**20 L crop-spraying quadcopter**

**Who needs it, and why**
- Spraying contractors and growers whose fields are too wet, steep or dense for a tractor.
- Two people work from one pickup and refill between short flights.
- We build it on our own lines with our own tooling: 20,000 a year.

**Work**
- Carries 20 L (20 kg) of spray.
- Sprays up to at least 12 L/min over a strip at least 4 m wide.
- Drop size can be changed in flight.
- The pilot sees how much liquid is left.

**Flight**
- Hovers with a full tank on 5.8 kW.
- Hovers at least 6 minutes with a full tank and lands with a fifth of its charge.
- Full lift at least 1.8 times the take-off weight.

**Size and handling**
- Ready to fly: at most 3.0 x 3.0 m.
- On the pickup: at most 1,000 x 850 mm in plan.
- At most 36 kg with battery and empty tank, for two people to lift.
- Made ready by hand without tools. It must refuse to take off if anything opened for transport isn't locked.
- Battery changed by hand without tools.

**Fits with**
- Our chargers: 52.2 V nominal.
- Filling nozzles 80 mm across.
- 2.4 GHz remote control.

**Environment and rules**
- Crop chemicals, rain and dust, 0 to 40 °C, hosed down daily.
- The battery passes the UN 38.3 transport tests.

**Cost**
- Works cost at most 3,500 dollars with one battery.

# The design

**What 52 kg in the air asks for**

I allow 32 kg for the craft with its battery. With 20 kg of spray it takes off at 52 kg, or 510 N, so each rotor holds 128 N in hover. A lift of 1.8 times the weight means 230 N a rotor. I design the structure for the 263 N that the chosen motor gives at peak torque.

**Rotors between the field and the pickup**

Large rotors save power, but long arms don't fold small. Rotors that fill the 3 m square would be 1.5 m across. From the same hinges they need arms of 693 and 764 mm, and the folded length becomes 693 + 764 - 502 between the pins + 124 for the motor pods, about 1,080 mm. That is too long. At 1.1 m the arms are short, but hover power grows as 1/diameter, to about 6.7 kW.

I take 1,270 mm, with motors 1,315 mm apart fore and aft and 1,405 mm across. Hovering needs 6.8 N m at 1,720 rpm, or 1.22 kW a shaft and 4.9 kW in all. That leaves 16% of the 5.8 kW for losses. A direct-drive outrunner with a 100 x 28 mm stator gives 8 N m continuously and 14 N m at peak, so no gearbox is needed. Its shaft runs in two sealed 6002 bearings.

**Blades that a moulding shop can make 160,000 times**

Carbon-filled nylon would allow thinner blades, but with eight on each craft the cost aim decides for PA6-GF30. The aerofoil is about 6.5 mm thick from 150 to 300 mm outside the pivot, and thicker inside that, to hold its pitch.

The blades pivot 30 mm from the shaft on 10 mm bolts, held between a forged 7075 hub and a stamped plate. I estimate the pull at 4.1 kN at peak torque. The eye is 26 mm wide and 16 mm high round a 14 mm bronze bush, so its net section is about 190 mm2 and carries 22 MPa from the pull. The tips sweep up 32 mm, so that the pull balances the lift's bending. Flutes from below core the deep shank, which would otherwise be too thick to mould soundly.

**Arms that swing sideways**

Arms that fold downward strike the ground, since the front hinges are 311 mm up and the motors 601 mm out from them. Arms that fold upward put the whole lift moment on their latch: 263 N x 0.667 m = 175 N m, or 2.5 kN at 71 mm from the pin. With a nearly upright pin, the pin takes that moment instead. Two bushes 25 mm apart carry 7 kN each, 64 MPa against their 250. The 10 mm pin sees about 410 MPa in bending, so it is hardened 420 steel.

The latch keeps the rest. The rear pin's 7° cant and the thrust's 4.5° lean give 175 x sin 11.5° = 35 N m toward folding. The motor's reaction adds 14. Over 71 mm that is 0.7 kN, and the squeezed hinge gasket adds about 0.5 kN. The hook rests 7° past centre, so this pull shuts it. Two proximity switches in series see the arm home and the lever shut, and without both the craft doesn't arm.

The rear arms sit 95 mm above the front ones. The front arms dip as they fold and the rear arms rise, so they lie one above the other beside the body.

The tubes are bought carbon, 40 x 37 mm. At the socket's mouth the stress is 263 x 605 / 1,683 mm3 = 95 MPa. Aluminium tubes of that size would add nearly 0.5 kg.

**A frame of two castings and two extrusions**

A welded frame would need fixtures and machining after welding for every hinge and board. Two A380 die-castings carry the hinges, boards and legs in one piece each, and at 20,000 a year their dies pay. Two 6061 extrusions, 29 x 56 mm, join them and serve as cable ducts. Peak lift of a front rotor bends a beam by 158 N m at its middle, only 16 MPa. The skids are bent 22 mm aluminium tube.

**Tank, scales and a pump without a shaft seal**

The tank is blow-moulded HDPE with a 3 mm wall: it resists the chemicals and has no seam to glue. Fittings of the same plastic are welded on. The neck's 94 mm bore takes the filling nozzle, and a hand to pull out the strainers. The tank stands on three 50 kg load cells, which weigh what is left; a float would read wrong in a tilted tank.

Chemicals and grit wear out a rotating shaft seal. So each of the two centrifugal pumps is driven by magnets through a closed cup. The coupling holds 0.18 N m against the motor's 0.12 N m peak.

**Drops set by speed**

Pressure nozzles largely fix the drop size until someone changes them. A toothed disc sets it by its speed. One disc hangs under each rear motor, about 1,370 mm apart, so that the rotor wash spreads the spray. A disc flings 1.5 L/min at 13,000 rpm in fine drops and 8 L/min at 5,700 rpm in coarse ones. Each pump gives up to 8.6 L/min.

**The battery**

Six minutes at 5.8 kW is 580 Wh, or 725 Wh with a fifth kept back. Fourteen cells of 3.73 V and 15.5 Ah give 52.2 V and 809 Wh. Hover draws 111 A, or 120 A with the sprayer on, and the blade connector carries 180 A. The pack drops between two guides, and two turn buttons hold it. A 300 A fuse in the middle of the cells is there for the short-circuit test; whether it clears soon enough is still to be shown.

**Processes**

Plastic covers, seats, guards and pump parts are injection moulded with draft. Controller cases, motor bases, bells and arm sockets are die-cast and machined only at their fits and holes. Gaskets and bungs are die-cut. Stators with their magnet rings, the small motors, cells, sensors, valves and the flow meter are bought.

**Wires, hoses and assembly**

Supply, signal and, at the rear, an 8 mm hose run inside the arm tubes. Slit bungs close the tubes after threading. The front arms have a bung of their own with the harness hole alone, since the hose's 7.9 mm hole would stay open there and let spray into the tube. The trunks run through the side beams.

The frame comes first, with skids, load cells and boards. Then come the arms with their motors, the harnesses and bungs, the guards and atomizers, the tank with its pumps, the covers, the blades and the battery. Blades, motor guards and covers come off with screws.

**Check against the brief**

- Payload: 20 kg met in lift. The tank holds about 22 L by estimate; its 20 L mark is to be confirmed by filling.
- Flow: 16 L/min by estimate, to be tested. Full flow and fine drops don't go together.
- Strip of 4 m: to be tested.
- Drop size in flight, liquid left: met, by disc speed and load cells.
- 5.8 kW hover: to be tested; it needs 84% from motors and controllers.
- Hover time: 809 x 0.8 / 5,800 W = 6.7 min, to be tested.
- Lift: 4 x 263 / 510 = 2.06, a little less with a full tank, whose centre lies ahead of the motors' middle. Met by estimate only, until the blades' lift is measured on the test stand, and for seconds only: full power draws about 350 A, above the ratings of the pack's fuse and the arms' fuses. Fuses carry such an excess, about a sixth, for seconds, to be checked on their curves. After 3 s the flight control therefore lowers all four rotors together, so that the craft stays level, until the pack gives at most 300 A and each arm takes at most 80 A. Within 30 s of passing 180 A it brings the pack back to 180 A, since the battery's connector carries more only that long. The controllers' bullet plugs are rated 70 A but see about 88 A, then up to 80 A: their heating must be worked out, or larger ones fitted. Hover, at 120 A in all and 28 A an arm, stays well below all these ratings.
- Ready to fly: about 2,570 x 2,690 mm of 3,000 x 3,000, met. Folded: about 885 x 750 mm of 1,000 x 850, met.
- Mass: 32 kg is my allowance, against 36; not shown until the parts' masses are added up and the first craft is weighed.
- Refusing to take off unlocked: met for the arms, missed for the folding blades, which have no lock or sensor; spinning straightens them. Each blade needs a catch that holds it open, and the craft a check of all eight before take-off; how to sense them on a turning hub has to be worked out.
- Made ready, and battery changed, by hand: met, with latch levers and turn buttons.
- 52.2 V (14 x 3.73 V), 80 mm nozzle (94 mm bore), 2.4 GHz (two aerials): met.
- Chemicals, rain, dust, hosing, 0 to 40 °C: to be tested. Boards are varnished, controllers potted, and the pumps' and valves' seals are FKM; the polyurethane hoses, the cap's EPDM gasket, the atomizers' aluminium shells, through which the liquid runs, and the lip seals on their shafts are the doubtful ones.
- UN 38.3: to be tested.
- Cost: not costed; the parts list must be priced against the 3,500 dollars before release. Glass-filled blades, extruded beams, die-castings and shared arm parts serve it.

Weak spots: the blade's thickest place is about 6.7 mm, so first shots must be sectioned for voids. By estimate, warm and damp blades hold their pitch to 2,800 rpm, against about 2,470 at peak torque. A flapping mode may meet three beats a turn in the working range. A blade could break off there, so the bending of dry and of damp blades must be measured on a guarded test stand over all speeds, in a side wind, and their stiffness changed if the two meet. With four rotors, losing one motor loses the craft. The crew therefore maps the field together with the filling place, and the flight control doesn't arm outside that edge and brakes the craft before it. Crew and bystanders must also stay so far from its path that it can't fall on them; that distance has to be worked out.

Open points, none of them yet in the model that follows:
- All hold up its release: blade catches and their check, check of the fuses' curves, the bullet plugs' heating, pricing of the parts list, flapping test, distance from people, the flight control's current limits and field edge.

design.py (build123d, millimetres) builds the pieces and their assembly, and ends with product, the parts list, where each made piece names the folder of its shop programs. Part 1 of 5:

FILE: design.py
"""Crop-spraying quadcopter with a 20 L tank, four folding arms and two disc atomizers. The nose points to -x."""

import math
from collections import namedtuple
from functools import cache

from build123d import *


FRONT, REAR = -1, 1
LEFT, RIGHT = -1, 1
SIDES = (LEFT, RIGHT)
CORNERS = [(FRONT, LEFT), (FRONT, RIGHT), (REAR, LEFT), (REAR, RIGHT)]
SIDE_NAMES, CORNER_NAMES = ("left", "right"), ("front left", "front right", "rear left", "rear right")
UP, DOWN = (0, 0, 1), (0, 0, -1)
DRAFT, PIN_DRAFT, DIE_DRAFT, FORGE_DRAFT = 1, 0.6, 1.5, 3
SHUT_OFF = 3  # the lean of an edge along which a mould's halves shut on each other
PITCH = {2.5: 0.45, 3: 0.5, 4: 0.7, 5: 0.8, 6: 1, 8: 1.25, 10: 1.5}  # ISO metric coarse
PILOT = {2.9: 2.3, 3.5: 2.8}  # holes for tapping screws

# Layout
MOTOR_X, MOTOR_Y = 657.5, 702.5
FRAME_X = {FRONT: -290, REAR: 180}  # the wall of each cross frame that faces the tank
ARM_Z = {FRONT: 311, REAR: 406}
JOINT_X, JOINT_Y = 45, 195  # middle of a hinge's stop face, from its cross frame
HINGE_CANT = {FRONT: 8.5, REAR: -7}  # front arms dip as they fold, rear arms rise
FOLD = {FRONT: 119, REAR: 127}  # folded, the craft measures about 885 x 750
MOTOR_ROLL = 4.5
ROTOR_HEADING = (55, 37, 94, -10)
ROTOR_HAND = (-1, 1, 1, -1)  # 1 turns anticlockwise, seen from above

# Cross frames: x runs away from the tank, z = 0 at the arms
FRAME_LENGTH = {FRONT: 150, REAR: 122}
FRAME_HALF_H, FRAME_WALL, FRAME_FLANK, FRAME_PAD = 32, 2.5, 4.5, 6.5
FRAME_CORNER, FRAME_RIB, FRAME_BACK = 175.7, 2.2, 4.8  # a rib at this y closes each corner to a cell, and joins the hinge to the tongue
FRAME_FLOOR = -FRAME_HALF_H + 3
BOARD_Z, BOARD_T = FRAME_FLOOR + 7, 1.6
TONGUE_L, TONGUE_T = 42, 7
TRUNK_HOLE = {FRONT: (163.5, -12), REAR: (163.5, 10)}  # y, z of the way into each side beam
TRUNK_BUSH_D = 14.5
HOSE_HOLE = (141, -15)  # y, z of the hoses' grommets in the rear frame's wall
RADAR_HOLE = (45, 0)
FLOOR_HOLES = {FRONT: [(134, 0), (22, 30)], REAR: [(16, -94), (16, 94)]}  # for grommets
FLOOR_DRAINS, DRAIN_D = {FRONT: (12, 60), REAR: (60, 70)}, 4
GROMMET_D, GROMMET_BORE = 16, 11
HOOD_SCREWS = {FRONT: (34, 107), REAR: (34, 98)}  # along the flank
WINDOW_D = 38
CHIN_SCREWS = {FRONT: [(76, 110), (118, 88)], REAR: [(86, 104)]}

# Boards: middle, length in x, width in y, and screws from the middle
Board = namedtuple("Board", "end x y length width screws")
BOARDS = {
    "Distribution board": Board(FRONT, 69, 0, 54, 190, [(x, y) for x in (-22, 22) for y in (-90, 0, 90)]),
    "Avionics board": Board(FRONT, 122, 42, 44, 58, [(x, y) for x in (-17.5, 17.5) for y in (-24.5, 24.5)]),
    "Radio board": Board(FRONT, 122, -42, 44, 58, [(x, y) for x in (-17.5, 17.5) for y in (-24.5, 24.5)]),
    "Power board": Board(REAR, 31, 0, 50, 174, [(-20, y) for y in (-75, -32, 32, 75)] + [(20, y) for y in (-82, -12, 12, 82)]),
    "Spray board": Board(REAR, 91, 0, 50, 184, [(x, y) for x in (-20, 20) for y in (-87, -30, 30, 87)]),
}
DAMPER_H, DAMPED = 8, ("Avionics board", "Power board")  # on rubber, the inertial sensors lie still and the battery's socket floats

# Side beams
BEAM_W, BEAM_H, BEAM_WALL, BEAM_FLANGE = 29, 56, 4, 6  # width and walls
BEAM_X, BEAM_Y, BEAM_Z, BEAM_SLOPE = -55, 167.5, 356, 11.3
BEAM_SCREWS = [(end * 227, z) for end in (FRONT, REAR) for z in (-11, 11)]
CLIP_X = {FRONT: -164, REAR: 49}  # where each folded arm is held
CLIP_W, CLIP_WALL, CLIP_JAW, CLIP_MOUTH = 24, 6, 7, 34

# Landing gear: corners of the skid's centre line in x and z
SKID_D, SKID_WALL, SKID_BEND_R = 22.225, 3, 45
SKID_Y, SKID_SPLAY = 172, 5
SKID_PATH = [(-307, 269), (-340, 98), (-307, 11.1), (-204, 11.1), (-134, 78), (103, 78), (165, 11.1), (278, 11.1), (318, 103), (219, 361)]
LEG_SOCKET_D, LEG_SOCKET_L, LEG_FLANGE_T, LEG_BOLT_AT, LEG_BOLT_GRIP, LEG_WEB_Z = 31, 50, 5, 12, 28, -4
LEG_SCREWS = {FRONT: [(9, 171), (10, 125), (42, 125)], REAR: [(16, 166), (16, 114), (54, 114)]}
LEG_GUSSET = {FRONT: 34, REAR: 27}

# Arm hinge: z runs out along the arm from the stop face, x toward the pin
TUBE_D, TUBE_BORE, TUBE_START, TUBE_END = 40, 37, 6, 58
CABLE_BORE = 33
PIN_X, PIN_D, KNUCKLE_R, KNUCKLE_HALF = 36, 10, 11, 18
LUG_IN, LUG_OUT = 19.1, 27
ROOT_L, ROOT_BASE = 22, 5
ROOT_SCREWS = [(x, y) for x in (-20.5, 20.5) for y in (-20.5, 20.5)]
SOCKET_L, SOCKET_D, SOCKET_BORE = 62, 49, 40.2
KEY_Z, KEY_L = 36, 8
LATCH_PIVOT, LATCH_CATCH, LATCH_PIN_D, FORK_HALF = (-35, -8), (-35, 20), 6, 10
LATCH_T, LATCH_SLOT, LATCH_OPEN, DOWEL_PRESS = 6.8, 7.4, 20, 0.02
PAST_CENTRE = 7  # the shut hook lies so many degrees past dead centre, 0.2 behind its crest: the arm's pull draws it shut on a lever of 3.4
HINGE_GASKET, STOP_GAP = (32, 48.5, 2), 1.7  # bore, outside, free thickness; squeezed, it seals the hinge and keeps about 500 N on the hook
ARM_PRESS = 0.2  # degrees that the arm gives against its gasket while the crest passes
SPRING_X, SPRING_Z, SPRING_D, SPRING_WIRE, SPRING_FITTED, SPRING_FREE = -49, -18.5, 7, 0.8, 13.5, 16.5
LATCH_OUTLINE = [(-42.2, -15.2, 0.6), (-33, -14.6, 1), (-31.8, -16.4, 0.5), (-29, -16.4, 0.8), (-28.5, -2, 5), (-38, 7, 5), (-37, 21.5, 2.5), (-29, 22, 2.5), (-27.5, 25.5, 1.5),
                 (-33.5, 38, 6), (-32, 54), (-31, 88, 1.5), (-35, 88, 1.5), (-37.5, 54), (-54, 27, 10), (-54, -5, 1), (-43, -5, 1.5)]
SENSOR_D, SENSOR_L, SENSOR_TAIL = 4, 21, 4
ARM_SENSOR, LEVER_SENSOR = (-20, 0, -0.6), (-30, 0, ROOT_BASE - ROOT_L)  # their faces, under the socket and under the lever's toe
BUSH_D, BUSH_L, BUSH_FLANGE = 12, 12, 18  # flanged wrapped bush ISO 3547
FACE_STOCK, STOP_FACE_D, KNUCKLE_RUN_OUT = 0.8, 49, 25

# Arm end: z is the motor's axis, x runs out along the arm, the origin lies on the tube's axis
POD_R, POD_TOP, POD_BOTTOM, POD_GAP = 62, 34, -67, 0.3
SEAT_WALL, GUARD_WALL, WELL_FLOOR = 3.2, 2.2, 2.5
SEAT_RIB_R = 0.6  # at the roots of its ribs, bosses and collar
SEAT_DOME = [(POD_R, POD_GAP), (61.5, 16, 10), (52, POD_TOP, 5)]
GUARD_BOWL = [(POD_R, -POD_GAP), (61.2, -31, 12), (28, POD_BOTTOM, 4)]
COLLAR_X, COLLAR_HALF, COLLAR_T, CROSS_BOLT_X = -140, 32, 4, -100
ESC_END, ESC_TOP, ESC_FLOOR, ESC_BOTTOM = -19.5, -25, -46, -55
CLAMP_SCREWS = [(x, y) for x in (-134, -70) for y in (-26.5, 26.5)]
CROSS_BOLT_Z = (25.5, -24.5)  # the seats of its head and its nut
CLAMP_DRAW = 0.3  # the clamp's sleeves are so much short: its screws draw seat and tray tight round the tube before they seat
CLAMP_SLEEVE, MOTOR_SLEEVE = (4.3, 5.7, POD_GAP + COLLAR_T - ESC_TOP - CLAMP_DRAW), (5.3, 8, SEAT_WALL)  # the screws seat on steel, so their preload doesn't creep away with the nylon
GUARD_SCREW_R, GUARD_SCREW_ANGLES = 50, (0, 100, -100)
STALK_SCREW_R = 22
GUARD_DRAIN = (-30, 0, -2, 2, 1.5)  # a slot in the guard's floor that runs out past the aerial's or the stalk's flange
BUNG_X, BUNG_D, BUNG_T, BUNG_HOLES, BUNG_SLIT = -72, TUBE_BORE + 1.3, 4, [((-9, -2), 11), ((8, 5), 7.9)], 2  # the oversize shuts the slits
ESC_BOARD_Z = ESC_FLOOR + 3
ESC_BOARD = [(-136, -20.5, 1), (-128.5, -20.5, 1), (-128.5, -27.5, 1), (-75.5, -27.5, 1), (-75.5, -20.5, 1), (-65, -20.5, 1), (-65, -27.5, 1), (-23.5, -27.5, 3)]
ESC_SCREWS = [(-131, 0), (-38, -23), (-38, 23), (-81, -23.3), (-81, 23.3)]
ESC_PORT_X, ESC_PORT_D, POTTING_Z = -92, 9, -36.4  # the ports drain the top of the potting
CAN_D, CAN_PITCH, BANK_X, SOCKETS_X = 10, 10.6, -38, -28.3  # the controller's capacitors and sockets
BANK = [(BANK_X - column * CAN_PITCH, row * CAN_PITCH) for column, half in ((0, 1), (2, 2), (1, 2)) for row in range(-half, half + 1)]
FIN_COUNT, FIN_PITCH, ESC_LAMP_Z = 8, 7.4, -35
THERMAL_PAD, THERMAL_PAD_T = (-101, -64, -18.5, 18.5, 3), 3.5

STATOR_D, STATOR_BORE, STATOR_H, STATOR_Z, SLOTS, POLES = 100, 66, 28, 44.5, 36, 42
RING_D, RING_BORE, RING_Z = 107, 104, 40.5
MOTOR_SCREW_R, VENT_R, LEAD_ANGLE, BOOT_L, STATOR_SEAT_L, SHAFT_THREAD_L = 25, 42, 135, 14, 20, 12
SHAFT_D, BEARING_D, BEARING_W = 15, 32, 9  # bearing 6002, sealed, clearance C3
JOURNAL_D, BEARING_SEAT_D = 15.005, 32.02  # k5, and H7 with retaining compound: only the inner rings are tight
BEARING_Z = (POD_TOP, 62)
SPACER_L = BEARING_Z[1] - BEARING_Z[0] - BEARING_W
OUTER_SPACER, INNER_SPACER = (28, 31.6, SPACER_L), (15.2, 19, SPACER_L)
BELL_Z, BELL_T, HUB_Z = 78.5, 2.5, 87
FAN_R, FAN_Z, FAN_VANES, FAN_SCREW_R = 60, 84.5, 18, 26
HUB_SCREWS = [(x, y) for x in (-7, 7) for y in (-11.5, 11.5)]

# Rotor
ROTOR_D, PIVOT_X, PIVOT_D = 1270, 30, 10
BOLT_PILOT, THREAD_RELIEF = (10.1, 2), (8.2, 3.3)  # diameter and depth in the hub
HUB_T, WASHER_T, WAVE_GAP, BLADE_ROOT_T, BLADE_ROOT_R, PLATE_T = 12, 1, 1.4, 16, 13, 3.04
HUB_BLOCK_X, HUB_SCREW_L = 14.5, 45
BLADE_BUSH = (PIVOT_D + 0.04, 14, BLADE_ROOT_T)  # plain bush, bore 10 E7; moulded in, it spreads the blade's pull and flapping moment over the solid eye
BLADE_SHANK_L, BLADE_SHANK_EDGE = 40, 1  # the eye runs on into the aerofoil at its full depth
BLADE_Z = HUB_Z + HUB_T + WASHER_T + BLADE_ROOT_T / 2
PLATE_Z = BLADE_Z + BLADE_ROOT_T / 2 + WASHER_T + WAVE_GAP
PLATE_OUTLINE = [(-43, -13, 11), (0, -20, 30), (43, -13, 11), (43, 13, 11), (0, 20, 30), (-43, 13, 11)]
PIVOTS = [(PIVOT_X, 0), (-PIVOT_X, 0)]
BLADE_FOLD, BLADE_STOW = 96, 90
# span, leading edge, trailing edge, thickness, pitch, rise, fullness (0 an aerofoil, 1 nearly square); the upswept rise lets the blade's pull balance its lift
BLADE_ROWS = [(18, 12, -12, 14, 0, 0, 1), (28, 14, -14.8, 17, 0, 0, 1), (42, 15, -16, 17, 2, 0, 0.8), (65, 20, -28, 13, 10, 0.5, 0.2), (100, 27, -46, 8.5, 16, 2, 0),
              (150, 31, -57, 6.5, 16, 4, 0), (220, 30, -54, 6.5, 13.5, 7, 0), (300, 27, -47, 6.4, 11, 10, 0), (400, 22, -38, 5.2, 9, 15, 0),
              (500, 16, -30, 3.8, 7.5, 22, 0), (565, 10, -25, 2.8, 6.5, 27.5, 0), (ROTOR_D / 2 - PIVOT_X, -3, -19, 1.8, 6, 32, 0)]
# Flutes core the shank from below to a skin on ribs: the two ends of each floor
BLADE_FLUTES = [((9.5, 0, 5), (145, 0, 6.5)), ((6.5, 8.7, 5), (140, 8, 8)), ((6.5, -8.7, 5), (130, -8, 3)), ((52, 14, 4), (120, 16.5, 9)), ((46, -14, 1), (110, -17, 0))]
FLUTE_W, FLUTE_R, FLUTE_MOUTH = 3.4, 1, -10

# Atomizer: from the underside of the motor guard, x toward the crank
STALK_D, STALK_WALL, STALK_TURN, CRANK = 35, 2, 135, 44
STALK_PATH = [(0, 0), (3, -78), (31, -136)]
STALK_SCREWS = [(-9.5, -22), (-7.5, -70), (47, -85), (62, -138)]
SHELL_D, SHELL_TOP, SHELL_BOTTOM, SHELL_KEY = 47, -144, -190, 2
STALK_RIM_Z = SHELL_TOP - 6.3
STALK_RIB_R, STALK_CREASES = 0.5, [(31, 11, -109), (52, 13, -129), (33, 17, -130)]  # at the roots of its ribs, and in the creases round the valve's housing
CHANNEL_R, NOZZLE_R, NOZZLE_Z, GLAND_Z = 20, 18.5, SHELL_BOTTOM - 4, SHELL_TOP - 2.1
DISC_D, DISC_Z, DISC_VANES = 72, -200, 18
SMALL_SHAFT_D, SMALL_SHAFT_FLAT, ATOMIZER_SCREW_R = 5, 2.1, 8.5
VALVE_BARB = ((CRANK - CHANNEL_R, 0, -128), (17.5, 0, -109))
COIL_R, COIL_TOP = 10.5, -94
VALVE_SOCKET, MOTOR_SOCKET = (33.2, 0, -111), (-2, 11, 36)
DISC_MOTOR_D = 28
SHELL_DRAIN = (17.2, 0)  # beside the motor: water that comes down the stalk falls on the disc
AERIAL_L = 82

# Tank: from the foot of the filler's axis at the beams' middle height. Side views, and bevels through three points
TANK_X, TANK_Z, TANK_WALL, TANK_R = -79, BEAM_Z, 3, 10
TANK_TOP = [(-205, -10), (-211, 32), (-211, 70), (-201, 93), (-44, 143), (40, 155), (136, 155), (165, 131), (165, 64)]
TANK_TOP_HALF = 184
TANK_TOP_BEVELS = [((-201, 135, 91), (-44, 135, 141), (-172, 184, 76)), ((20, 135, 151), (136, 135, 153), (136, 184, 128)),
                   ((-209, 138, 0), (-209, 138, 90), (-174, 184, 0))]
TANK_BELLY = [(-173, 40), (-173, -68), (-146, -112), (-86, -124), (-52, -122), (158, 39), (158, 110)]
TANK_BELLY_HALF = 148
TANK_BELLY_BEVELS = [((-146, 70, -112), (-86, 70, -124), (-86, 148, -104))]
TANK_SUMP = [(-74, -60), (-74, -114), (-34, -159), (20, -159), (32, -143), (32, -30)]
TANK_SUMP_HALF = 40
SCALE_NOTCH = [(62, 0), (88, 80), (220, 106.4), (220, 0)]
NECK_D, NECK_TOP = 100, 181
NECK_PITCH, NECK_THREAD_D, NECK_THREAD_Z, THREAD_DEPTH, THREAD_START = 6, 104.8, -14, 3.3, 60
CAP_D, CAP_H, CAP_RIBS, GASKET_T = 116, 25, 12, 2.7
CAP_LUGS, CAP_LUG_SPAN, CAP_LUG_R = 6, 20, 50.6
GASKET = (87.5, 100.4, 4)  # closed-cell foam: bore, outside, free thickness
BARB_D, BARB_BORE, UNION_D, MOUNT_H = 6.4, 4.8, 10, 4.5
CELL_L, CELL_W, CELL_H, CELL_BALL = 70, 18, 19, 12  # load cells
CELL_SCREWS, CELL_BUTTON, CELL_AT, CELL_INBOARD = (14, 28), -26, 125, 2
CELL_PAD, CELL_NECK, FRONT_CELL_DROP, FOOT_FLOOR = 14, 7, 33.8, 2.8
FOOT_D, FOOT_H, FOOT_PLAY = 23, 18.5, 1.2  # the play round each ball takes up the tank's scatter and its growth in the sun
STAPLE_WIRE, STAPLE_HALF, STAPLE_KINK, STAPLE_Z = 1.5, 5.4, 0.8, 14.2
DRAIN_AT, DRAIN_H = (-86, -16), 6

# Pumps: z runs outboard from the sump's wall, x along the outlet
PUMP_X, PUMP_Z, PUMP_TURN = -84, 228, 37.5
PUMP_SCREW_R, PORT_D, PUMP_MOTOR_SCREW_R = 28, 24, 12.5
PUMP_HEAD_Z, PUMP_CUP_Z, PUMP_MOTOR_Z, PUMP_END = 14, 30, 68, 108
OUTLET_Y, OUTLET_Z, OUTLET_L, OUTLET_D = 14.5, 21.5, 35, 12
OUTLET_HOSE, OUTLET_GAP, OUTLET_CLAMP_W = (11.8, 17, 30), 8, 5  # bore, outside, length; it bends between the pump's spigot and the meter's
SPINDLE_D, SPINDLE_Z, IMPELLER_Z, IMPELLER_BUSH_D, THRUST_PLAY = 3, (17, 49), (21, 43.2), 6, 0.3
BELL_SCREW_Z = 59
GLAND_R, CUP_R, LANTERN_R = 0.8, 0.8, 1.2  # inside corners
LEAD_IN, LEAD_IN_STEP = 1.2, 0.4  # of the O-rings' bores and spigots: 15 to 20 degrees, ISO 3601-2
PUMP_GUARD = [(-60, 322, 4), (58, 344, 4), (12, 226, 8), (-39, 217, 4), (-50, 192, 8), (-108, 192, 14), (-139, 228, 10), (-139, 258, 4), (-86, 266, 6)]
PUMP_SKIRT, PUMP_GUARD_OPENING = 70, [(-80, 0), (-30, 0), (40, 48), (170, 48), (170, 140), (-80, 140)]
PUMP_CHEEK, CHEEK_RISE = [(-22, 325, 3), (52, 338.5, 3), (9, 229.5, 6), (-42, 221, 3)], 0.8  # the raised panel behind the pump
METER_SCREW_X, METER_SCREW_Y, METER_EAR_Z, METER_BARB = 90, 20, 18, ((76, 61.5, -14.5), (95, 80, -9))
LEVEL_AT = (-207, -30)

# Covers, in their cross frame's coordinates
COVER_WALL, COVER_R, COVER_SEAM, COVER_OUT = 2, 6, 12, 3.6
PEDESTAL_R, HOOD_RIB_R = 0.8, 0.5  # at the foot of the radar's and the aerials' pedestals, and of the ribs
COVER_WELL_D, COVER_WELL_R = 9, 0.6  # the screws' wells, and the round of their floors and roots
COVER_NOTCH = {FRONT: 86, REAR: 80}
HOOD = {FRONT: [(-24, 0), (-22, 110), (78, 100), (176, 63), (205.5, 29), (206.2, 0)],
        REAR: [(-20, 0), (-19, 54), (10, 67), (65, 67), (134, 57), (142, 46), (143.3, 0)]}
HOOD_BEVELS = {FRONT: [((0, 55, 108), (78, 45, 100), (0, 150, 76)), ((0, 150, 76), (56, 125, 73), (0, 203, 42)),
                       ((84, 36, 97), (176, 20, 62), (150, 104, 39))],
               REAR: [((10, 140, 67), (65, 110, 67), (10, 200, 40)), ((65, 110, 67), (134, 60, 57), (100, 124, 35))]}
HOOD_BAY = {FRONT: [(-60, 218), (3, 138, 8)], REAR: [(-60, 144), (-3, 144, 4), (-3, 39, 4), (29, 39, 6)]}
CHIN = {FRONT: [(53, 24), (214.6, 24), (164, -48), (143, -71), (55, -71)], REAR: [(65, 24), (147, 24), (128, -33), (106, -54), (67, -54)]}
CHIN_BEVELS = {FRONT: [((50, 165, -38), (150, 102, -38), (50, 135, -71))], REAR: [((65, 150, -37), (120, 103, -37), (65, 136, -54))]}
HOOD_RIBS = [(58, 84, 122), (66, 74, 114), (74, 64, 106)]  # x, and from y to y, behind the cowl
BREATHER_D, CHIN_DRAIN = 12, (80, 60)
CHIN_GATE = {FRONT: (92, -17), REAR: (92, 0)}  # the nose chin's lies under the fairing, beside the camera arm's foot
RADAR_X, RADAR_D, RADAR_Z, RADAR_H, RADAR_SCREW_R = 137, 66, 101, 77, 20
COWL = [(82, 20), (84, RADAR_Z), (173, RADAR_Z), (177, 20)]
COWL_BEVELS = [((84, 50, RADAR_Z), (150, 37, RADAR_Z), (84, 84, 40)), ((150, 37, RADAR_Z), (173, 16, RADAR_Z), (156, 56, 40))]
COWL_RIM = [(80, 56.5), (141, 60.3, 2), (180, 26)]  # in plan; it leaves a land of 0.8 where the flanks run out on the hood
RTK_AT, RTK_D, RTK_Z, RTK_H = (46, 128), 34, 68, 28
STEREO_BASE, STEREO_SCREW_Y, LAMP_Y = 64, 14, 60
TILT_AT, TILT_DOWN, CAMERA_D = (157, -103), 25, 33
CAMERA_ARM_Y, CAMERA_ARM_T, FAIRING_SCREWS = 33, 2.66, [(76, 0), (108, 0)]
FAIRING, CHIN_HOLE = [(55, -60), (57, -94), (104, -98), (121, -90), (122, -60)], (130, 0)
TAIL_RADAR_X, TAIL_RADAR_SCREW_Y = 34, 55

# Battery: from the middle of the face that rests on the guides
BATTERY_X, BATTERY_Z = 132, 440
CASE_HALF_X, CASE_HALF_Y, CASE_DEPTH, CASE_WALL = 40, 130, 138, 2.5
CASE_R, CASE_RIB_R = 1.2, 0.8  # inside corners
CASE_FEET = [(x, y) for x in (-31, 31) for y in (-112, 112)]
LID_OUTLINE = [(-44, 142, 8), (42, 142, 8), (42, 37, 3), (75, 37, 6)]
LID_Z, LID_TOP, BMS_Z, PLUG_X = 3, 32.7, 9, 62
LID_SCREWS = [(x, y) for x in (-28, 28) for y in (-134, 134)]
BMS_SCREWS = [(0, -134), (0, 134)]
POUCH_T, POUCH_W, POUCH_H, POUCH_TAB, TAB_W, TAB_T, TAB_Z = 9.3, 120, 131, 30, 30, 0.4, 5
POUCH_FOLD_R = 1.5  # where the pouch's film is folded round its foot
CELL_FOAM, FOAM_T = (-58, 58, 2, 108, 3), 1  # between the cells, which may swell by 8%
BUSBAR_T, BUSBAR_Z, TAIL_TOP = 0.91, -3, BMS_Z + 3
SENSE_TAIL, SENSE_HOLE, LUG_TAIL, LUG_HOLE, LUG_TAILS = 1.6, 2, 2.4, 2.9, (-12.5, -7.5, -2.5, 2.5, 7.5, 12.5)  # widths, and their holes in the board
THERMISTORS, THERMISTOR_LEADS = [((POUCH_T + FOAM_T) / 2, side * 110) for side in (RIGHT, LEFT)], (-0.9, 0.9)
HANDLE_X, HANDLE_HALF, HANDLE_H, BUTTON_AT, BUTTON_STEM = 14, 60, 26, (-31.5, 0), 19.9
FINGER_WELL, FINGER_WELL_DEPTH, HANDLE_BAR = (-21, 35, -42, 42, 6), 14, 9  # 31 clear under the bar
PLUG_PLAN, PLUG_DROP, PLUG_GAP = [(-7, -25, 2), (7, -25, 2), (7, 25, 2), (-7, 25, 2)], 20, 0.8
POWER_BLADES, SIGNAL_BLADES, BLADE_PIN_D = (-16, 16, -12, 12, -20, 20), (-4.5, -1.5, 1.5, 4.5), 1.8
BLADE_PINS = [(x, y) for x in (0, -3.3, 3.3) for y in POWER_BLADES]
GUIDE_PINS, GUIDE_PIN_D = [(0, side * 8.2) for side in (RIGHT, LEFT)], 4  # they enter first, and draw the socket into line from 2 off
SOCKET_X = BATTERY_X + PLUG_X - FRAME_X[REAR] - BOARDS["Power board"].x
BMS_OUTLINE = [(-38, 112, 3), (-8, 112, 2), (-8, 138, 2), (8, 138, 2), (8, 112, 2), (38, 112, 3), (38, 32, 1), (71, 32, 3)]
GUIDE_H, GUIDE_T, GUIDE_R, GUIDE_SCREW_X, GUIDE_SCREW_Z = 42, 4, 1.1, 13.3, -33
GUIDE_REACH = BEAM_Y - BEAM_W / 2 - CASE_HALF_Y - 0.5
KEEPER_Y, KEEPER_Z, KEEPER_T = 5.2, LID_TOP + 0.4, 4.3  # from the top of a guide
KEEPER_SHOULDER, KEEPER_DETENT = 5, 0.45


# Modelling features

def corner_arcs(points, z=0):
    """Start, middle and end of the arc at each corner (x, y, radius) of a polygon."""
    spots, arcs = [Vector(p[0], p[1], z) for p in points], []
    for k, (p, b) in enumerate(zip(points, spots)):
        u, v = (spots[k - 1] - b).normalized(), (spots[(k + 1) % len(spots)] - b).normalized()
        r, half = p[2] if len(p) > 2 else 0, math.radians(u.get_angle(v)) / 2
        arcs.append((b + u * (r / math.tan(half)), b + (u + v).normalized() * (r / math.sin(half) - r), b + v * (r / math.tan(half))) if r else (b, b, b))
    return arcs


def outline(points, z=0):
    """The sketch of a polygon with corners (x, y) or (x, y, radius)."""
    arcs, edges = corner_arcs(points[::winding(points)], z), []
    for (a, m, b), following in zip(arcs, arcs[1:] + arcs[:1]):
        if (b - a).length > 1e-6:
            edges.append(Edge.make_three_point_arc(a, m, b))
        if (following[0] - b).length > 1e-6:
            edges.append(Edge.make_line(b, following[0]))
    return Face(Wire(edges))


def winding(points):
    return 1 if sum(a[0] * b[1] - a[1] * b[0] for a, b in zip(points, points[1:] + points[:1])) > 0 else -1


def inset(points, by):
    """The polygon with every side moved inward."""
    spots, turn, moved = [Vector(*p[:2]) for p in points], winding(points), []
    for k, (p, b) in enumerate(zip(points, spots)):
        u, v = (b - spots[k - 1]).normalized(), (spots[(k + 1) % len(spots)] - b).normalized()
        q = b + Vector(-u.Y - v.Y, u.X + v.X) * (turn * by / (1 + u.dot(v)))
        moved.append((q.X, q.Y, max(p[2] - math.copysign(1, u.cross(v).Z) * turn * by, 0.3) if len(p) > 2 and p[2] else 0))
    return moved


def rect(x0, x1, y0, y1, r=0):
    return [(x0, y0, r), (x1, y0, r), (x1, y1, r), (x0, y1, r)]


def both_sides(half):
    """Points and their mirror images in y, as one loop."""
    return [*half, *[(p[0], -p[1], *p[2:]) for p in half[::-1]]]


def circle_of(r, angles):
    return [(r * math.cos(math.radians(a)), r * math.sin(math.radians(a))) for a in angles]


def tan(degrees):
    return math.tan(math.radians(degrees))


def slab(points, z0, z1, draft=0):
    """An outline extruded from z0 to z1, narrowing by the draft."""
    if draft:
        return Solid.make_loft([outline(points, z0).outer_wire(), outline(inset(points, abs(z1 - z0) * tan(draft)), z1).outer_wire()], ruled=True)
    return Solid.extrude(outline(points, z0), (0, 0, z1 - z0))


def side_slab(points, y0, y1, draft=0):
    """An outline in x and z, extruded from y0 to y1."""
    return Plane.XZ * slab(points, -y0, -y1, draft)


def block(x0, x1, y0, y1, z0, z1):
    return slab(rect(x0, x1, y0, y1), z0, z1)


def spun(profile):
    """A profile of (r, z) or (r, z, radius), revolved about z."""
    return Solid.revolve(Plane.XZ * outline(profile), 360, Axis.Z)


def post(d, z0, z1, draft=0):
    return spun([(0, z0), (d / 2, z0), (d / 2 - abs(z1 - z0) * tan(draft), z1), (0, z1)])


def posts(spots, d, z0, z1, draft=0):
    return [Pos(x, y) * post(d, z0, z1, draft) for x, y in spots]


def pilots(spots, screw, z0, z1):
    """Cored holes for tapping screws, from their mouths at z0."""
    return posts(spots, PILOT[screw], z0, z1, PIN_DRAFT)


def ring(bore, d, z0, z1, draft=0):
    lean = abs(z1 - z0) * tan(draft)
    return spun([(bore / 2, z0), (d / 2, z0), (d / 2 - lean, z1), (bore / 2 + lean, z1)])


def facing(at, way):
    """The place at a point whose z points that way."""
    return Plane(at, z_dir=way).location


def rod(d, a, b, draft=0):
    return facing(a, Vector(b) - Vector(a)) * post(d, 0, (Vector(b) - Vector(a)).length, draft)


def hexagon(across, z0, z1):
    return slab(circle_of(across / math.sqrt(3), range(0, 360, 60)), z0, z1)


def around(count, solid, start=0):
    return [Rot(0, 0, start + k * 360 / count) * solid for k in range(count)]


def cut(solids):
    add(solids, mode=Mode.SUBTRACT)


def eased(solid, r, toward):
    """The solid with the rim of its farthest face that way rounded."""
    return solid.fillet(r, solid.edges().group_by(Axis((0, 0, 0), toward))[-1])


def edges_at(part, *spots):
    """The part's edge that passes nearest to each point."""
    return [min(part.edges(), key=lambda edge: edge.distance_to(spot)) for spot in spots]


def rounded_in(body, features, r, mode=Mode.ADD, where=lambda spot: True):
    """The body with features joined to it or cut from it, and the edges where they meet it rounded."""
    result = (body.fuse(*features) if mode == Mode.ADD else body.cut(*features)).solid()
    return result.fillet(r, [edge for edge in new_edges(body, *features, combined=result) if where(edge.center())])


def faceted(profile, bevels, r, wall=0, draft=0, half=None):
    """One side (y > 0) of a convex body with edges of radius r: a side view, cut by bevels. With wall, the room inside it."""
    middle = Vector(sum(p[0] for p in profile), 0, sum(p[1] for p in profile)) / len(profile)
    planes = [Plane(a, z_dir=(Vector(b) - Vector(a)).cross(Vector(c) - Vector(a))) for a, b, c in bevels]
    planes = [p if p.z_dir.dot(p.origin - middle) > 0 else -p for p in planes]
    for a, b in zip(profile, profile[1:] + profile[:1]):
        out = Vector(b[1] - a[1], 0, a[0] - b[0]).normalized() * winding(profile)
        planes.append(Plane((a[0], 0, a[1]), z_dir=out + Vector(0, tan(draft), 0)))
    core = block(-500, 500, -2 * r, (half or 500) - r, -500, 500)
    for plane in planes:
        core = core.split(plane.offset(-r), Keep.BOTTOM)
    return core.offset_3d([], r - wall).split(Plane.XZ, Keep.BOTTOM)


def whole(half):
    return half.fuse(half.mirror(Plane.XZ)).clean()


# A hole that is machined: kind is "drill", "seat" (it ends in the drill's point), "ream", "tap" (through) or "blind" (tapped to its depth, and drilled on)
Bore = namedtuple("Bore", "at along d depth kind", defaults=["drill"])


def run_out(d):
    return 2 * PITCH[d]


def drill(bores):
    tools = []
    for b in bores:
        profile = [(0, 0), (b.d / 2, 0), (b.d / 2, b.depth), (0, b.depth)]
        if b.kind == "blind":
            core, deep = (b.d - PITCH[b.d]) / 2, b.depth + run_out(b.d)
            profile[3:] = [(core, b.depth), (core, deep), (0, deep + 0.6 * core)]
        elif b.kind == "seat":
            profile[3] = (0, b.depth + 0.3 * b.d)
        tools.append(facing(b.at, b.along) * spun(profile))
    cut(tools)


# Places of the main groups

def point(place, x=0, y=0, z=0):
    return (place * Pos(x, y, z)).position


def way(place, x=0, y=0, z=0):
    return (point(place, x, y, z) - place.position).normalized()


def bore_under(screw, piece, d, start, depth, kind="drill"):
    """The hole for a screw, in the coordinates of the piece at that place; it begins start below the head."""
    local = piece.inverse() * screw
    return Bore(tuple(point(local, z=-start)), tuple(way(local, z=-1)), d, depth, kind)


def arm_places(end, side):
    """The hinge and the arm end of one corner."""
    joint, motor = Vector(FRAME_X[end] + end * JOINT_X, side * JOINT_Y, ARM_Z[end]), Vector(end * MOTOR_X, side * MOTOR_Y, ARM_Z[end])
    out, up = (motor - joint).normalized(), Vector(0, 0, 1)
    inward = up.cross(out) * (end * side)
    return Plane(joint, inward - up * tan(HINGE_CANT[end]), out).location, Plane(motor, out, up + inward * tan(MOTOR_ROLL)).location


def rotor_place(pod, heading):
    out = way(pod, x=1)
    return pod * Rot(0, 0, heading - math.degrees(math.atan2(out.Y, out.X)))


FLIP = Rot(180, 0, 0)
STATION = {end: Location((FRAME_X[end], 0, ARM_Z[end]), (0, 0, 90 - 90 * end)) for end in (FRONT, REAR)}
HINGES, PODS = zip(*(arm_places(*corner) for corner in CORNERS))
ROTORS = [rotor_place(pod, heading) for pod, heading in zip(PODS, ROTOR_HEADING)]
STALKS = [pod * Pos(0, 0, POD_BOTTOM) * Rot(0, 0, side * STALK_TURN) for pod, side in zip(PODS[2:], SIDES)]
HEADS = [stalk * Pos(CRANK, 0) for stalk in STALKS]
BEAMS = [Location((BEAM_X, side * BEAM_Y, BEAM_Z), (0, -BEAM_SLOPE, 0)) for side in SIDES]
SKIDS = [Location((0, side * SKID_Y, SKID_D / 2), (90 + side * SKID_SPLAY, 0, 0)) for side in SIDES]
TANK, BATTERY = Pos(TANK_X, 0, TANK_Z), Pos(BATTERY_X, 0, BATTERY_Z)
PUMP_AXIS = Location((PUMP_X, 0, PUMP_Z), (0, -PUMP_TURN, 0))
PUMPS = [PUMP_AXIS * Pos(0, side * TANK_SUMP_HALF) * Rot(-90 * side, 0, 0) for side in SIDES]
GIMBAL = STATION[FRONT] * Pos(TILT_AT[0], 0, TILT_AT[1]) * Rot(-90, 0, 0)
CAMERA = GIMBAL * Rot(0, 0, TILT_DOWN)
CHIN_Z = CHIN[FRONT][-1][1]


def chin_face(end, k, share):
    """A place on the chin's sloping face that begins at corner k, z outward."""
    a, b = (Vector(x, 0, z) for x, z in CHIN[end][k:k + 2])
    return Plane(a + (b - a) * share, b - a, Vector(0, 1, 0).cross(a - b)).location


def nose_face():
    return chin_face(FRONT, 1, 0.42)


def flank(end, out=0):
    """A cross frame's slanted side: x along it from the hinge, away from the tank; y outward."""
    arm = Vector(MOTOR_X - end * FRAME_X[end] - JOINT_X, MOTOR_Y - JOINT_Y).normalized()
    return Plane(Vector(JOINT_X, JOINT_Y) + arm * (out - ROOT_L), (arm.Y, -arm.X, 0), (0, 0, 1)).location


def frame_plan(end):
    corner, along = point(flank(end), x=-28.5), way(flank(end), x=1)
    tip = corner + along * ((FRAME_LENGTH[end] - corner.X) / along.X)
    return both_sides([(0, corner.Y), (corner.X, corner.Y), (tip.X, tip.Y, 8)])


def skid_corners():
    """The skid's centre line in its own plane."""
    return [(x, (z - SKID_PATH[2][1]) / math.cos(math.radians(SKID_SPLAY)), SKID_BEND_R if 0 < k < len(SKID_PATH) - 1 else 0) for k, (x, z) in enumerate(SKID_PATH)]


def leg_place(end, side):
    """The top of a leg, z down along it, x toward the tank."""
    top, knee = (Vector(*p[:2]) for p in skid_corners()[::-end][:2])
    return SKIDS[side > 0] * Plane(top, (knee - top).cross(Vector(0, 0, end)), knee - top).location


def leg_screws(end, side):
    return [STATION[end] * Pos(x, y * side * end, -FRAME_HALF_H - LEG_FLANGE_T) * FLIP for x, y in LEG_SCREWS[end]]


def beam_screws(side):
    return [BEAMS[side > 0] * facing((x, side * BEAM_W / 2, z), (0, side, 0)) for x, z in BEAM_SCREWS]


def root_screws(hinge):
    return [hinge * Pos(x, y, ROOT_BASE - ROOT_L) for x, y in ROOT_SCREWS]


def folded_tube(end, side):
    """Where the folded arm's tube passes its clip, z along the tube."""
    arm = HINGES[CORNERS.index((end, side))] * Pos(PIN_X, 0) * Rot(0, FOLD[end], 0) * Pos(-PIN_X, 0)
    return arm * Pos(0, 0, (CLIP_X[end] - arm.position.X) / way(arm, z=1).X)


def clip_place(end, side):
    """An arm clip, on the folded tube's axis: x outboard, z along the beam's face."""
    tube = folded_tube(end, side)
    along = way(tube, z=1)
    return Plane(tube.position, (0, side, 0), Vector(along.X, 0, along.Z) * (end * side)).location


def clip_screws(end, side):
    clip, tube = clip_place(end, side), folded_tube(end, side).position
    middle = (BEAM_Z + (tube.X - BEAM_X) * tan(BEAM_SLOPE) - tube.Z) / way(clip, y=1).Z
    return [clip * facing((BEAM_Y + BEAM_W / 2 + CLIP_WALL - abs(tube.Y), middle + y, 0), (1, 0, 0)) for y in (-9, 9)]


def guide_place(side):
    return BATTERY * Pos(0, side * (BEAM_Y - BEAM_W / 2)) * Rot(0, 0, 90 + 90 * side)


def guide_screws(side):
    return [guide_place(side) * facing((x, GUIDE_T, GUIDE_SCREW_Z), (0, 1, 0)) for x in (-GUIDE_SCREW_X, GUIDE_SCREW_X)]


def tank_ledge(profile, k, side):
    """The underside of the tank that begins at corner k of that side view, z downward."""
    (x0, z0), (x1, z1) = profile[k], profile[(k + 1) % len(profile)]
    down = Vector((z1 - z0) / (x1 - x0), 0, -1).normalized() + Vector(0, side * tan(DRAFT), 0)
    return Plane(point(TANK, x0, 0, z0), z_dir=down)


def scale_places():
    """The three load cells and the tank's feet on their buttons."""
    wall = STATION[FRONT] * Pos(0, 0, FRAME_HALF_H) * Rot(0, -DRAFT, 0)
    cells = [wall * Pos(-CELL_W / 2 - CELL_PAD, 0, -FRONT_CELL_DROP) * Rot(0, 0, -90), *(beam * Pos(CELL_AT, -side * CELL_INBOARD, BEAM_H / 2) for beam, side in zip(BEAMS, SIDES))]
    ledges = [tank_ledge(TANK_TOP, -1, LEFT), *(tank_ledge(SCALE_NOTCH, 1, side) for side in SIDES)]
    balls = [point(cell, CELL_BUTTON, 0, CELL_H + CELL_NECK + CELL_BALL / 2) for cell in cells]
    return cells, [facing(ball - ledge.z_dir * ledge.to_local_coords(ball).Z, ledge.z_dir) for ball, ledge in zip(balls, ledges)]


def cell_screws():
    front, *rear = scale_places()[0]
    return [front * facing((x, -CELL_W / 2, CELL_H / 2), (0, -1, 0)) for x in CELL_SCREWS] + [cell * Pos(x, 0, CELL_H) for cell in rear for x in CELL_SCREWS]


def board_spots(name):
    board = BOARDS[name]
    return [(board.x + x, board.y + y) for x, y in board.screws]


def hood_spots(end):
    return both_sides([tuple(point(flank(end, -4.4), x=s))[:2] for s in HOOD_SCREWS[end]])


def level_place():
    floor = tank_ledge(TANK_BELLY, 2, LEFT)
    return Plane(floor.intersect(Axis((*LEVEL_AT, 0), (0, 0, 1))), floor.z_dir.cross(Vector(0, -1, 0)), floor.z_dir).location


def drain_place():
    floor = tank_ledge(TANK_SUMP, 2, LEFT)
    return facing(floor.intersect(Axis((*DRAIN_AT, 0), (0, 0, 1))), floor.z_dir)


CROSS, DIAGONALS, THIRDS = (0, 90, 180, 270), (45, 135, 225, 315), (0, 120, 240)


# Frame and landing gear

def tongue(end):
    """The end of a cross frame that reaches into the side beam at +y."""
    beam = STATION[end].inverse() * BEAMS[0]
    reach, half = (FRAME_X[REAR] - BEAM_X) / math.cos(math.radians(BEAM_SLOPE)) - TONGUE_L, BEAM_H / 2 - BEAM_FLANGE - 0.2
    low, high = (point(beam, end * reach, 0, z) for z in (-half, half))
    root = lambda p: (FRAME_WALL, p.Z + end * (FRAME_WALL - p.X) * tan(BEAM_SLOPE))
    face = BEAM_Y + BEAM_W / 2 - BEAM_WALL
    return side_slab([root(low), (low.X, low.Z, 5), (high.X, high.Z, 5), root(high)], face - TONGUE_T - 1, face, DIE_DRAFT).split(tongue_back())


def tongue_back():
    return Plane((0, BEAM_Y + BEAM_W / 2 - BEAM_WALL - TONGUE_T, FRAME_HALF_H), z_dir=(0, 1, tan(DRAFT)))


def cable_window(end):
    """The way from a cross frame into the arm at +y."""
    x, y, _ = flank(end).position
    return rod(WINDOW_D, (x, y + 25, 0), (x, y - 32, 0), DIE_DRAFT)


@cache
def frame_casting(end):
    h, length, lean = FRAME_HALF_H, FRAME_LENGTH[end], 2 * FRAME_HALF_H * tan(DRAFT)
    along = way(flank(end), x=1)
    inside = lambda depth, x: (p := flank(end, -depth).position) + along * ((x - p.X) / along.X)
    pad = flank(end, -FRAME_PAD).position
    on_pad = lambda y: pad + along * ((y - pad.Y) / along.Y)
    cell = [(p.X, p.Y, 1.2) for p in (Vector(FRAME_BACK, FRAME_CORNER + FRAME_RIB), on_pad(FRAME_CORNER + FRAME_RIB), inside(FRAME_PAD, FRAME_BACK))]
    room = [Vector(FRAME_WALL + 0.8, FRAME_CORNER), on_pad(FRAME_CORNER), pad + along * 44, point(flank(end, -FRAME_FLANK), x=70), inside(FRAME_FLANK, length - FRAME_WALL)]
    with BuildPart() as frame:
        add(slab(frame_plan(end), -h, h))
        add(side_slab([(0, h), (length, h), (length - lean, -h), (lean, -h)], -300, 300), mode=Mode.INTERSECT)
        for side in SIDES:
            split(bisect_by=Plane((0, side * BEAM_Y, h), z_dir=(1, -side * tan(2), tan(DRAFT))))
        pocket = slab(both_sides([(FRAME_WALL, 153), *[(p.X, p.Y, 3) for p in room]]), h, FRAME_FLOOR, DIE_DRAFT)
        pocket = pocket.fillet(1, pocket.edges().group_by(Axis.Z)[0])
        cut(pocket.cut(*posts(hood_spots(end), 8, h + 1, -h, -1.2)))
        cells = [slab(cell, h, -9, DRAFT), slab(cell, -h, -16, DRAFT)]
        cut(cells + [hollow.mirror(Plane.XZ) for hollow in cells])
        add([tongue(end), tongue(end).mirror(Plane.XZ)])
        for name, board in BOARDS.items():
            if board.end == end:
                add(posts(board_spots(name), 7, FRAME_FLOOR - 1, BOARD_Z, 3))
        add(posts(both_sides(LEG_SCREWS[end]), 12, FRAME_FLOOR - 1, FRAME_FLOOR + 8, 3))
        add(posts(both_sides(CHIN_SCREWS[end] + [(TAIL_RADAR_X, TAIL_RADAR_SCREW_Y)] * (end == REAR)), 9, FRAME_FLOOR - 1, FRAME_FLOOR + 3, 3))
        cut(posts(FLOOR_HOLES[end], GROMMET_D, -h, FRAME_FLOOR, -3) + posts(both_sides(LEG_SCREWS[end]), 4.4, FRAME_FLOOR + 8, 1.5 - h, DIE_DRAFT))
        cut([cable_window(end), cable_window(end).mirror(Plane.XZ), *posts(both_sides([FLOOR_DRAINS[end]]), DRAIN_D, -h, FRAME_FLOOR, -3)])
        if end == FRONT:
            add(slab(rect(FRAME_WALL, 8.2, -CELL_SCREWS[1] - 6, -CELL_SCREWS[0] + 6, 1), h, FRAME_FLOOR - 1, -DRAFT))
        else:
            cut(posts([RADAR_HOLE], 12, -h, FRAME_FLOOR, -3))
    return frame.part


def frame_bores(end):
    station, h = STATION[end], FRAME_HALF_H
    bores = [Bore((x, y, BOARD_Z), (0, 0, -1), 3, 6, "blind") for name, board in BOARDS.items() if board.end == end for x, y in board_spots(name)]
    bores += [Bore((x, y, h), (0, 0, -1), 4, 9, "blind") for x, y in hood_spots(end)]
    bores += [Bore((x, y, -h), (0, 0, 1), 4, 6, "tap") for x, y in both_sides(CHIN_SCREWS[end] + [(TAIL_RADAR_X, TAIL_RADAR_SCREW_Y)] * (end == REAR))]
    bores += [Bore((0, side * TRUNK_HOLE[end][0], TRUNK_HOLE[end][1]), (1, 0, 0), TRUNK_BUSH_D, 5.5) for side in SIDES]
    for side in SIDES:
        bores += [bore_under(s, station, 6, LEG_FLANGE_T, 11.2, "tap") for s in leg_screws(end, side)]
        bores += [bore_under(s, station, 6, BEAM_WALL, TONGUE_T, "tap") for s in beam_screws(side) if (s.position.X - BEAM_X) * end > 0]
        bores += [bore_under(s, station, 5, ROOT_BASE, 8.4, "blind" if x > 0 else "tap") for s, (x, _) in zip(root_screws(HINGES[CORNERS.index((end, side))]), ROOT_SCREWS)]
        bores.append(bore_under(HINGES[CORNERS.index((end, side))] * Pos(LEVER_SENSOR), station, SENSOR_D + 1, ROOT_BASE, 11))
    if end == FRONT:
        return bores + [bore_under(s, station, 5, CELL_W + CELL_PAD, 8.6, "tap") for s in cell_screws()[:2]]
    return bores + [Bore((0, side * HOSE_HOLE[0], HOSE_HOLE[1]), (1, 0, 0), GROMMET_D, 5) for side in SIDES] + [Bore((0, 0, SPOUT_Z), (1, 0, 0), SPOUT_D, 5)]


def make_cross_frame(end):
    with BuildPart() as frame:
        add(frame_casting(end))
        drill(frame_bores(end))
    return frame.part


BEAM_SECTION = rect(-BEAM_W / 2, BEAM_W / 2, -BEAM_H / 2, BEAM_H / 2, 3)

BEAM_VOID = rect(BEAM_WALL - BEAM_W / 2, BEAM_W / 2 - BEAM_WALL, BEAM_FLANGE - BEAM_H / 2, BEAM_H / 2 - BEAM_FLANGE, 0.4)
BEAM_HALF_L = (FRAME_X[REAR] - BEAM_X - 0.3) / math.cos(math.radians(BEAM_SLOPE))


def beam_bores(side):
    beam = BEAMS[side > 0]
    return [*(bore_under(s, beam, 6.6, 0, BEAM_WALL) for s in beam_screws(side)),
            *(bore_under(s, beam, 4, CLIP_WALL, BEAM_WALL, "tap") for end in (FRONT, REAR) for s in clip_screws(end, side)),
            *(bore_under(s, beam, 4, GUIDE_T, BEAM_WALL, "tap") for s in guide_screws(side)),
            *(Bore((CELL_AT + x, -side * CELL_INBOARD, BEAM_H / 2), (0, 0, -1), 5, BEAM_FLANGE, "tap") for x in CELL_SCREWS)]


def make_side_beam(side):
    with BuildPart() as beam:
        add(Plane.YZ * slab(BEAM_SECTION, -300, 300))
        cut(Plane.YZ * slab(BEAM_VOID, -300, 300))
        for end in (FRONT, REAR):
            split(bisect_by=Plane((end * BEAM_HALF_L, 0, 0), z_dir=(-end, 0, end * tan(BEAM_SLOPE))))
        drill(beam_bores(side))
    return beam.part


def leg_floor(end, side):
    """The underside of the cross frame, seen from the leg."""
    return Plane(leg_place(end, side).inverse() * STATION[end] * Pos(0, 0, -FRAME_HALF_H) * FLIP)


@cache
def leg_casting(end, side):
    floor, half = leg_floor(end, side), LEG_BOLT_GRIP / 2 + (LEG_BOLT_AT + 26) * tan(PIN_DRAFT)
    outer, *inner = [(*tuple((leg_place(end, side).inverse() * s).position)[:2], 0.3) for s in leg_screws(end, side)]
    plan = [outer, (LEG_GUSSET[end], 0, 0.3), *inner] + [(-12, outer[1] / 3, 0.3)] * (end == REAR)
    with BuildPart() as socket:
        add(slab(inset(plan, -8.5), -30, 20, DIE_DRAFT))
        split(bisect_by=floor.offset(LEG_FLANGE_T), keep=Keep.BOTTOM)
        add(post(LEG_SOCKET_D + 2, -30, LEG_SOCKET_L, DIE_DRAFT) & slab(rect(-30, 30, -half, half), -30, LEG_SOCKET_L, PIN_DRAFT))
        tip = floor.offset(LEG_FLANGE_T).intersect(Axis((LEG_GUSSET[end] + 6, 0, 0), (0, 0, 1)))
        add(slab(rect(0, tip.X + 0.6, -3.3, 3.3), -30, LEG_SOCKET_L, DIE_DRAFT).split(Plane(tip, z_dir=(LEG_SOCKET_L - 4 - tip.Z, 0, tip.X - 13)), Keep.BOTTOM))
        split(bisect_by=floor)
        cut([post(SKID_D - 0.4, LEG_SOCKET_L, -1, DRAFT), post(SKID_D, LEG_WEB_Z, -30, -2)])
    return socket.part


def leg_bores(end, side):
    return [Bore((0, 0, LEG_SOCKET_L), (0, 0, -1), 17, LEG_SOCKET_L + 30), Bore((0, 0, LEG_SOCKET_L), (0, 0, -1), 22.5, LEG_SOCKET_L - 0.08, "seat"),
            Bore((0, LEG_BOLT_GRIP / 2 + 0.2, LEG_BOLT_AT), (0, -1, 0), 5.2, LEG_BOLT_GRIP + 0.4),
            *(bore_under(s, leg_place(end, side), 6.6, 0, LEG_FLANGE_T) for s in leg_screws(end, side))]


def make_leg_socket(end, side):
    with BuildPart() as socket:
        add(leg_casting(end, side))
        drill(leg_bores(end, side))
    return socket.part


def make_skid():
    arcs = corner_arcs(skid_corners())
    with BuildPart() as skid:
        with BuildLine() as path:
            for before, bend in zip(arcs, arcs[1:]):
                Line(before[2], bend[0])
            for bend in arcs[1:-1]:
                ThreePointArc(*bend)
        with BuildSketch(Plane(arcs[0][0], z_dir=arcs[1][0] - arcs[0][0])):
            Circle(SKID_D / 2)
            Circle(SKID_D / 2 - SKID_WALL, mode=Mode.SUBTRACT)
        sweep(path=path.wire())
        for top, knee in ((arcs[0][0], arcs[1][0]), (arcs[-1][0], arcs[-2][2])):
            with Locations(top + (knee - top).normalized() * LEG_BOLT_AT):
                Hole(2.6)
    return skid.part


def clip_bores(end):
    return [bore_under(s, clip_place(end, LEFT), 4.3, 0, CLIP_WALL) for s in clip_screws(end, LEFT)]


def clip_profile(end):
    """The section of an arm clip: a foot, a strut and an open jaw."""
    (face, low, _), (_, high, _) = sorted(b.at for b in clip_bores(end))
    low, high = sorted((low, high))
    near = high + 11 if high < 0 else low - 11
    strut = Vector(face - CLIP_WALL / 2, near)
    with BuildSketch() as profile:
        with Locations((face - CLIP_WALL / 2, (low + high) / 2)):
            RectangleRounded(CLIP_WALL, high - low + 30, 1)
        with Locations(strut / 2):
            SlotCenterToCenter(strut.length, CLIP_WALL - 0.2, rotation=math.degrees(math.atan2(strut.Y, strut.X)))
        Circle(TUBE_D / 2 + CLIP_JAW)
        Circle(TUBE_D / 2, mode=Mode.SUBTRACT)
        Polygon(*both_sides([(0, -CLIP_MOUTH / 2), (11.5, -CLIP_MOUTH / 2), (35, -30)]), align=None, mode=Mode.SUBTRACT)
    return profile.face()


def make_arm_clip(end):
    with BuildPart() as clip:
        extrude(clip_profile(end), CLIP_W / 2, both=True)
        drill(clip_bores(end))
    return clip.part


# Arm hinge

def milled_slot(x, y, d, z0, z1):
    """What an end mill takes on its way in from +x to that point."""
    return slab([(x - d / 2, y - d / 2, d / 2), (60, y - d / 2), (60, y + d / 2), (x - d / 2, y + d / 2, d / 2)], z0, z1)


@cache
def root_forging():
    foot, top, (pivot_x, pivot_z) = -ROOT_L - FACE_STOCK, ROOT_BASE - ROOT_L, LATCH_PIVOT
    with BuildPart() as root:
        add(slab(both_sides([(-55, 9, 4), (-27, 27, 6), (27, 27, 6), (50, 22, 4)]), foot, top, FORGE_DRAFT))
        add(post(47.5, top, FACE_STOCK - STOP_GAP, FORGE_DRAFT))
        add(slab(rect(15, PIN_X, -15.5, 15.5), top, -3, FORGE_DRAFT))
        add(slab(rect(pivot_x, -15, -FORK_HALF + 1, FORK_HALF - 1), top, -3, FORGE_DRAFT))
        for x, z, r, half in ((PIN_X, 0, KNUCKLE_R, KNUCKLE_HALF + 2.2), (pivot_x, pivot_z, 6.5, FORK_HALF + 0.5)):
            lean = lambda at: r + (z - at) * tan(FORGE_DRAFT) + 0.02
            arch = side_slab([(x - lean(top), top), (x + lean(top), top), (x + lean(z + r), z + r, r), (x - lean(z + r), z + r, r)], -half, half)
            add(arch & slab(rect(-70, 70, -half, half), top, 20, FORGE_DRAFT))
        cut(post(CABLE_BORE - 2, FACE_STOCK, foot, FORGE_DRAFT))
    return root.part


ROOT_SLOT = rect(-46, -24.5, -LATCH_SLOT / 2, LATCH_SLOT / 2, 3.2)
KNUCKLE_STEP, KNUCKLE_MILL = ROOT_BASE - ROOT_L, 9.525
ROOT_PIN_BORES = [Bore((PIN_X, -KNUCKLE_HALF, 0), (0, 1, 0), BUSH_D, 2 * KNUCKLE_HALF, "ream"),
                  Bore((LATCH_PIVOT[0], -FORK_HALF - 0.5, LATCH_PIVOT[1]), (0, 1, 0), LATCH_PIN_D - DOWEL_PRESS, 2 * FORK_HALF + 1, "ream")]


def make_hinge_root():
    with BuildPart() as root:
        add(root_forging())
        split(bisect_by=Plane.XY.offset(-ROOT_L))
        cut(post(STOP_FACE_D, -STOP_GAP, 2))
        cut(spun([(0, -ROOT_L), (CABLE_BORE / 2, -ROOT_L), (CABLE_BORE / 2, -STOP_GAP - 0.6), (CABLE_BORE / 2 + 0.6, -STOP_GAP), (0, -STOP_GAP)]))
        cut([milled_slot(KNUCKLE_RUN_OUT, side * (KNUCKLE_HALF + KNUCKLE_MILL / 2), KNUCKLE_MILL, KNUCKLE_STEP, 20) for side in SIDES])
        cut(slab(ROOT_SLOT, ROOT_BASE - ROOT_L, 0))
        cut(posts(ROOT_SCREWS, 5.5, -ROOT_L, 0) + posts([ARM_SENSOR[:2], LEVER_SENSOR[:2]], SENSOR_D + 0.1, -ROOT_L, 0) + posts([(SPRING_X, 0)], SPRING_D + 0.5, SPRING_Z, 0))
        drill(ROOT_PIN_BORES)
    return root.part


@cache
def socket_casting():
    (catch_x, catch_z), eye = LATCH_CATCH, KNUCKLE_R - 0.3
    lug = side_slab([(-8, 0), (PIN_X - KNUCKLE_R, 0), (PIN_X - KNUCKLE_R + 0.3, -KNUCKLE_R, eye), (PIN_X + KNUCKLE_R - 0.3, -KNUCKLE_R, eye), (PIN_X + KNUCKLE_R, 0),
                     (PIN_X + KNUCKLE_R - 0.2, 5, eye), (6, KEY_Z + 9, 4), (-6.5, KEY_Z + 9, 5)], 0, 30)
    strip = rect(-20, 60, LUG_IN - 0.7, LUG_OUT + 0.8)
    lug &= slab(strip, 0, 50, DIE_DRAFT) + slab(strip, 0, -12, DIE_DRAFT)
    lug -= slab(rect(7, 19.5, 23.6, 40, 3), 0, 50, -DIE_DRAFT)
    fork = side_slab([(-18, 0), (catch_x - 7, 0), (catch_x - 6.3, catch_z + 5, 6), (-18, catch_z + 16)], 0, 30) & slab(rect(-60, 0, LATCH_SLOT / 2, FORK_HALF + 0.5), 0, 50, DIE_DRAFT)
    with BuildPart() as socket:
        add([post(SOCKET_D, 0, SOCKET_L, DRAFT), slab(rect(0, 19.5, -20.5, 20.5), 0, KEY_Z - 1, DIE_DRAFT)])
        add([lug, lug.mirror(Plane.XZ), fork, fork.mirror(Plane.XZ)])
        cut(spun([(0, 0), (CABLE_BORE / 2 + 1, 0), (CABLE_BORE / 2, 1), (CABLE_BORE / 2 + 0.3, TUBE_START + 0.5), (18.9, TUBE_START + 0.5), (19.8, SOCKET_L), (0, SOCKET_L)]))
    return socket.part


SOCKET_BORES = [Bore((PIN_X, -LUG_OUT, 0), (0, 1, 0), PIN_D, 2 * LUG_OUT, "ream"),
                Bore((LATCH_CATCH[0], -FORK_HALF - 0.5, LATCH_CATCH[1]), (0, 1, 0), LATCH_PIN_D - DOWEL_PRESS, 2 * FORK_HALF + 1, "ream"),
                Bore((0, LUG_OUT, KEY_Z), (0, -1, 0), 5, 7.5, "tap")]
LUG_RELIEF, LUG_MILL = KNUCKLE_R + 1.5, 6.35
LUG_PASSES = (LUG_IN - LUG_MILL / 2, LUG_OUT + LUG_MILL / 2)


def make_arm_socket():
    with BuildPart() as socket:
        add(socket_casting())
        cut(spun([(0, TUBE_START), (SOCKET_BORE / 2, TUBE_START), (SOCKET_BORE / 2, SOCKET_L - 0.8), (SOCKET_BORE / 2 + 0.8, SOCKET_L), (0, SOCKET_L)]))
        cut([milled_slot(PIN_X - KNUCKLE_R, side * y, LUG_MILL, -12, LUG_RELIEF) for side in SIDES for y in LUG_PASSES])
        drill(SOCKET_BORES)
    return socket.part


@cache
def latch_casting():
    paddle = [(-32.3, 56, 1), (-31.5, 87.5, 1.2), (-34.5, 87.5, 1.2), (-35.5, 56, 1)]
    with BuildPart() as latch:
        add([side_slab(LATCH_OUTLINE, -LATCH_T / 2, LATCH_T / 2), side_slab(paddle, -11, 11)])
        add(Pos(SPRING_X, 0) * post(4.6, SPRING_Z + SPRING_FITTED + 1, SPRING_Z + SPRING_FITTED - 2.5, 10))
    return latch.part


LATCH_BORE, THROAT_L = LATCH_PIN_D + 0.1, 10
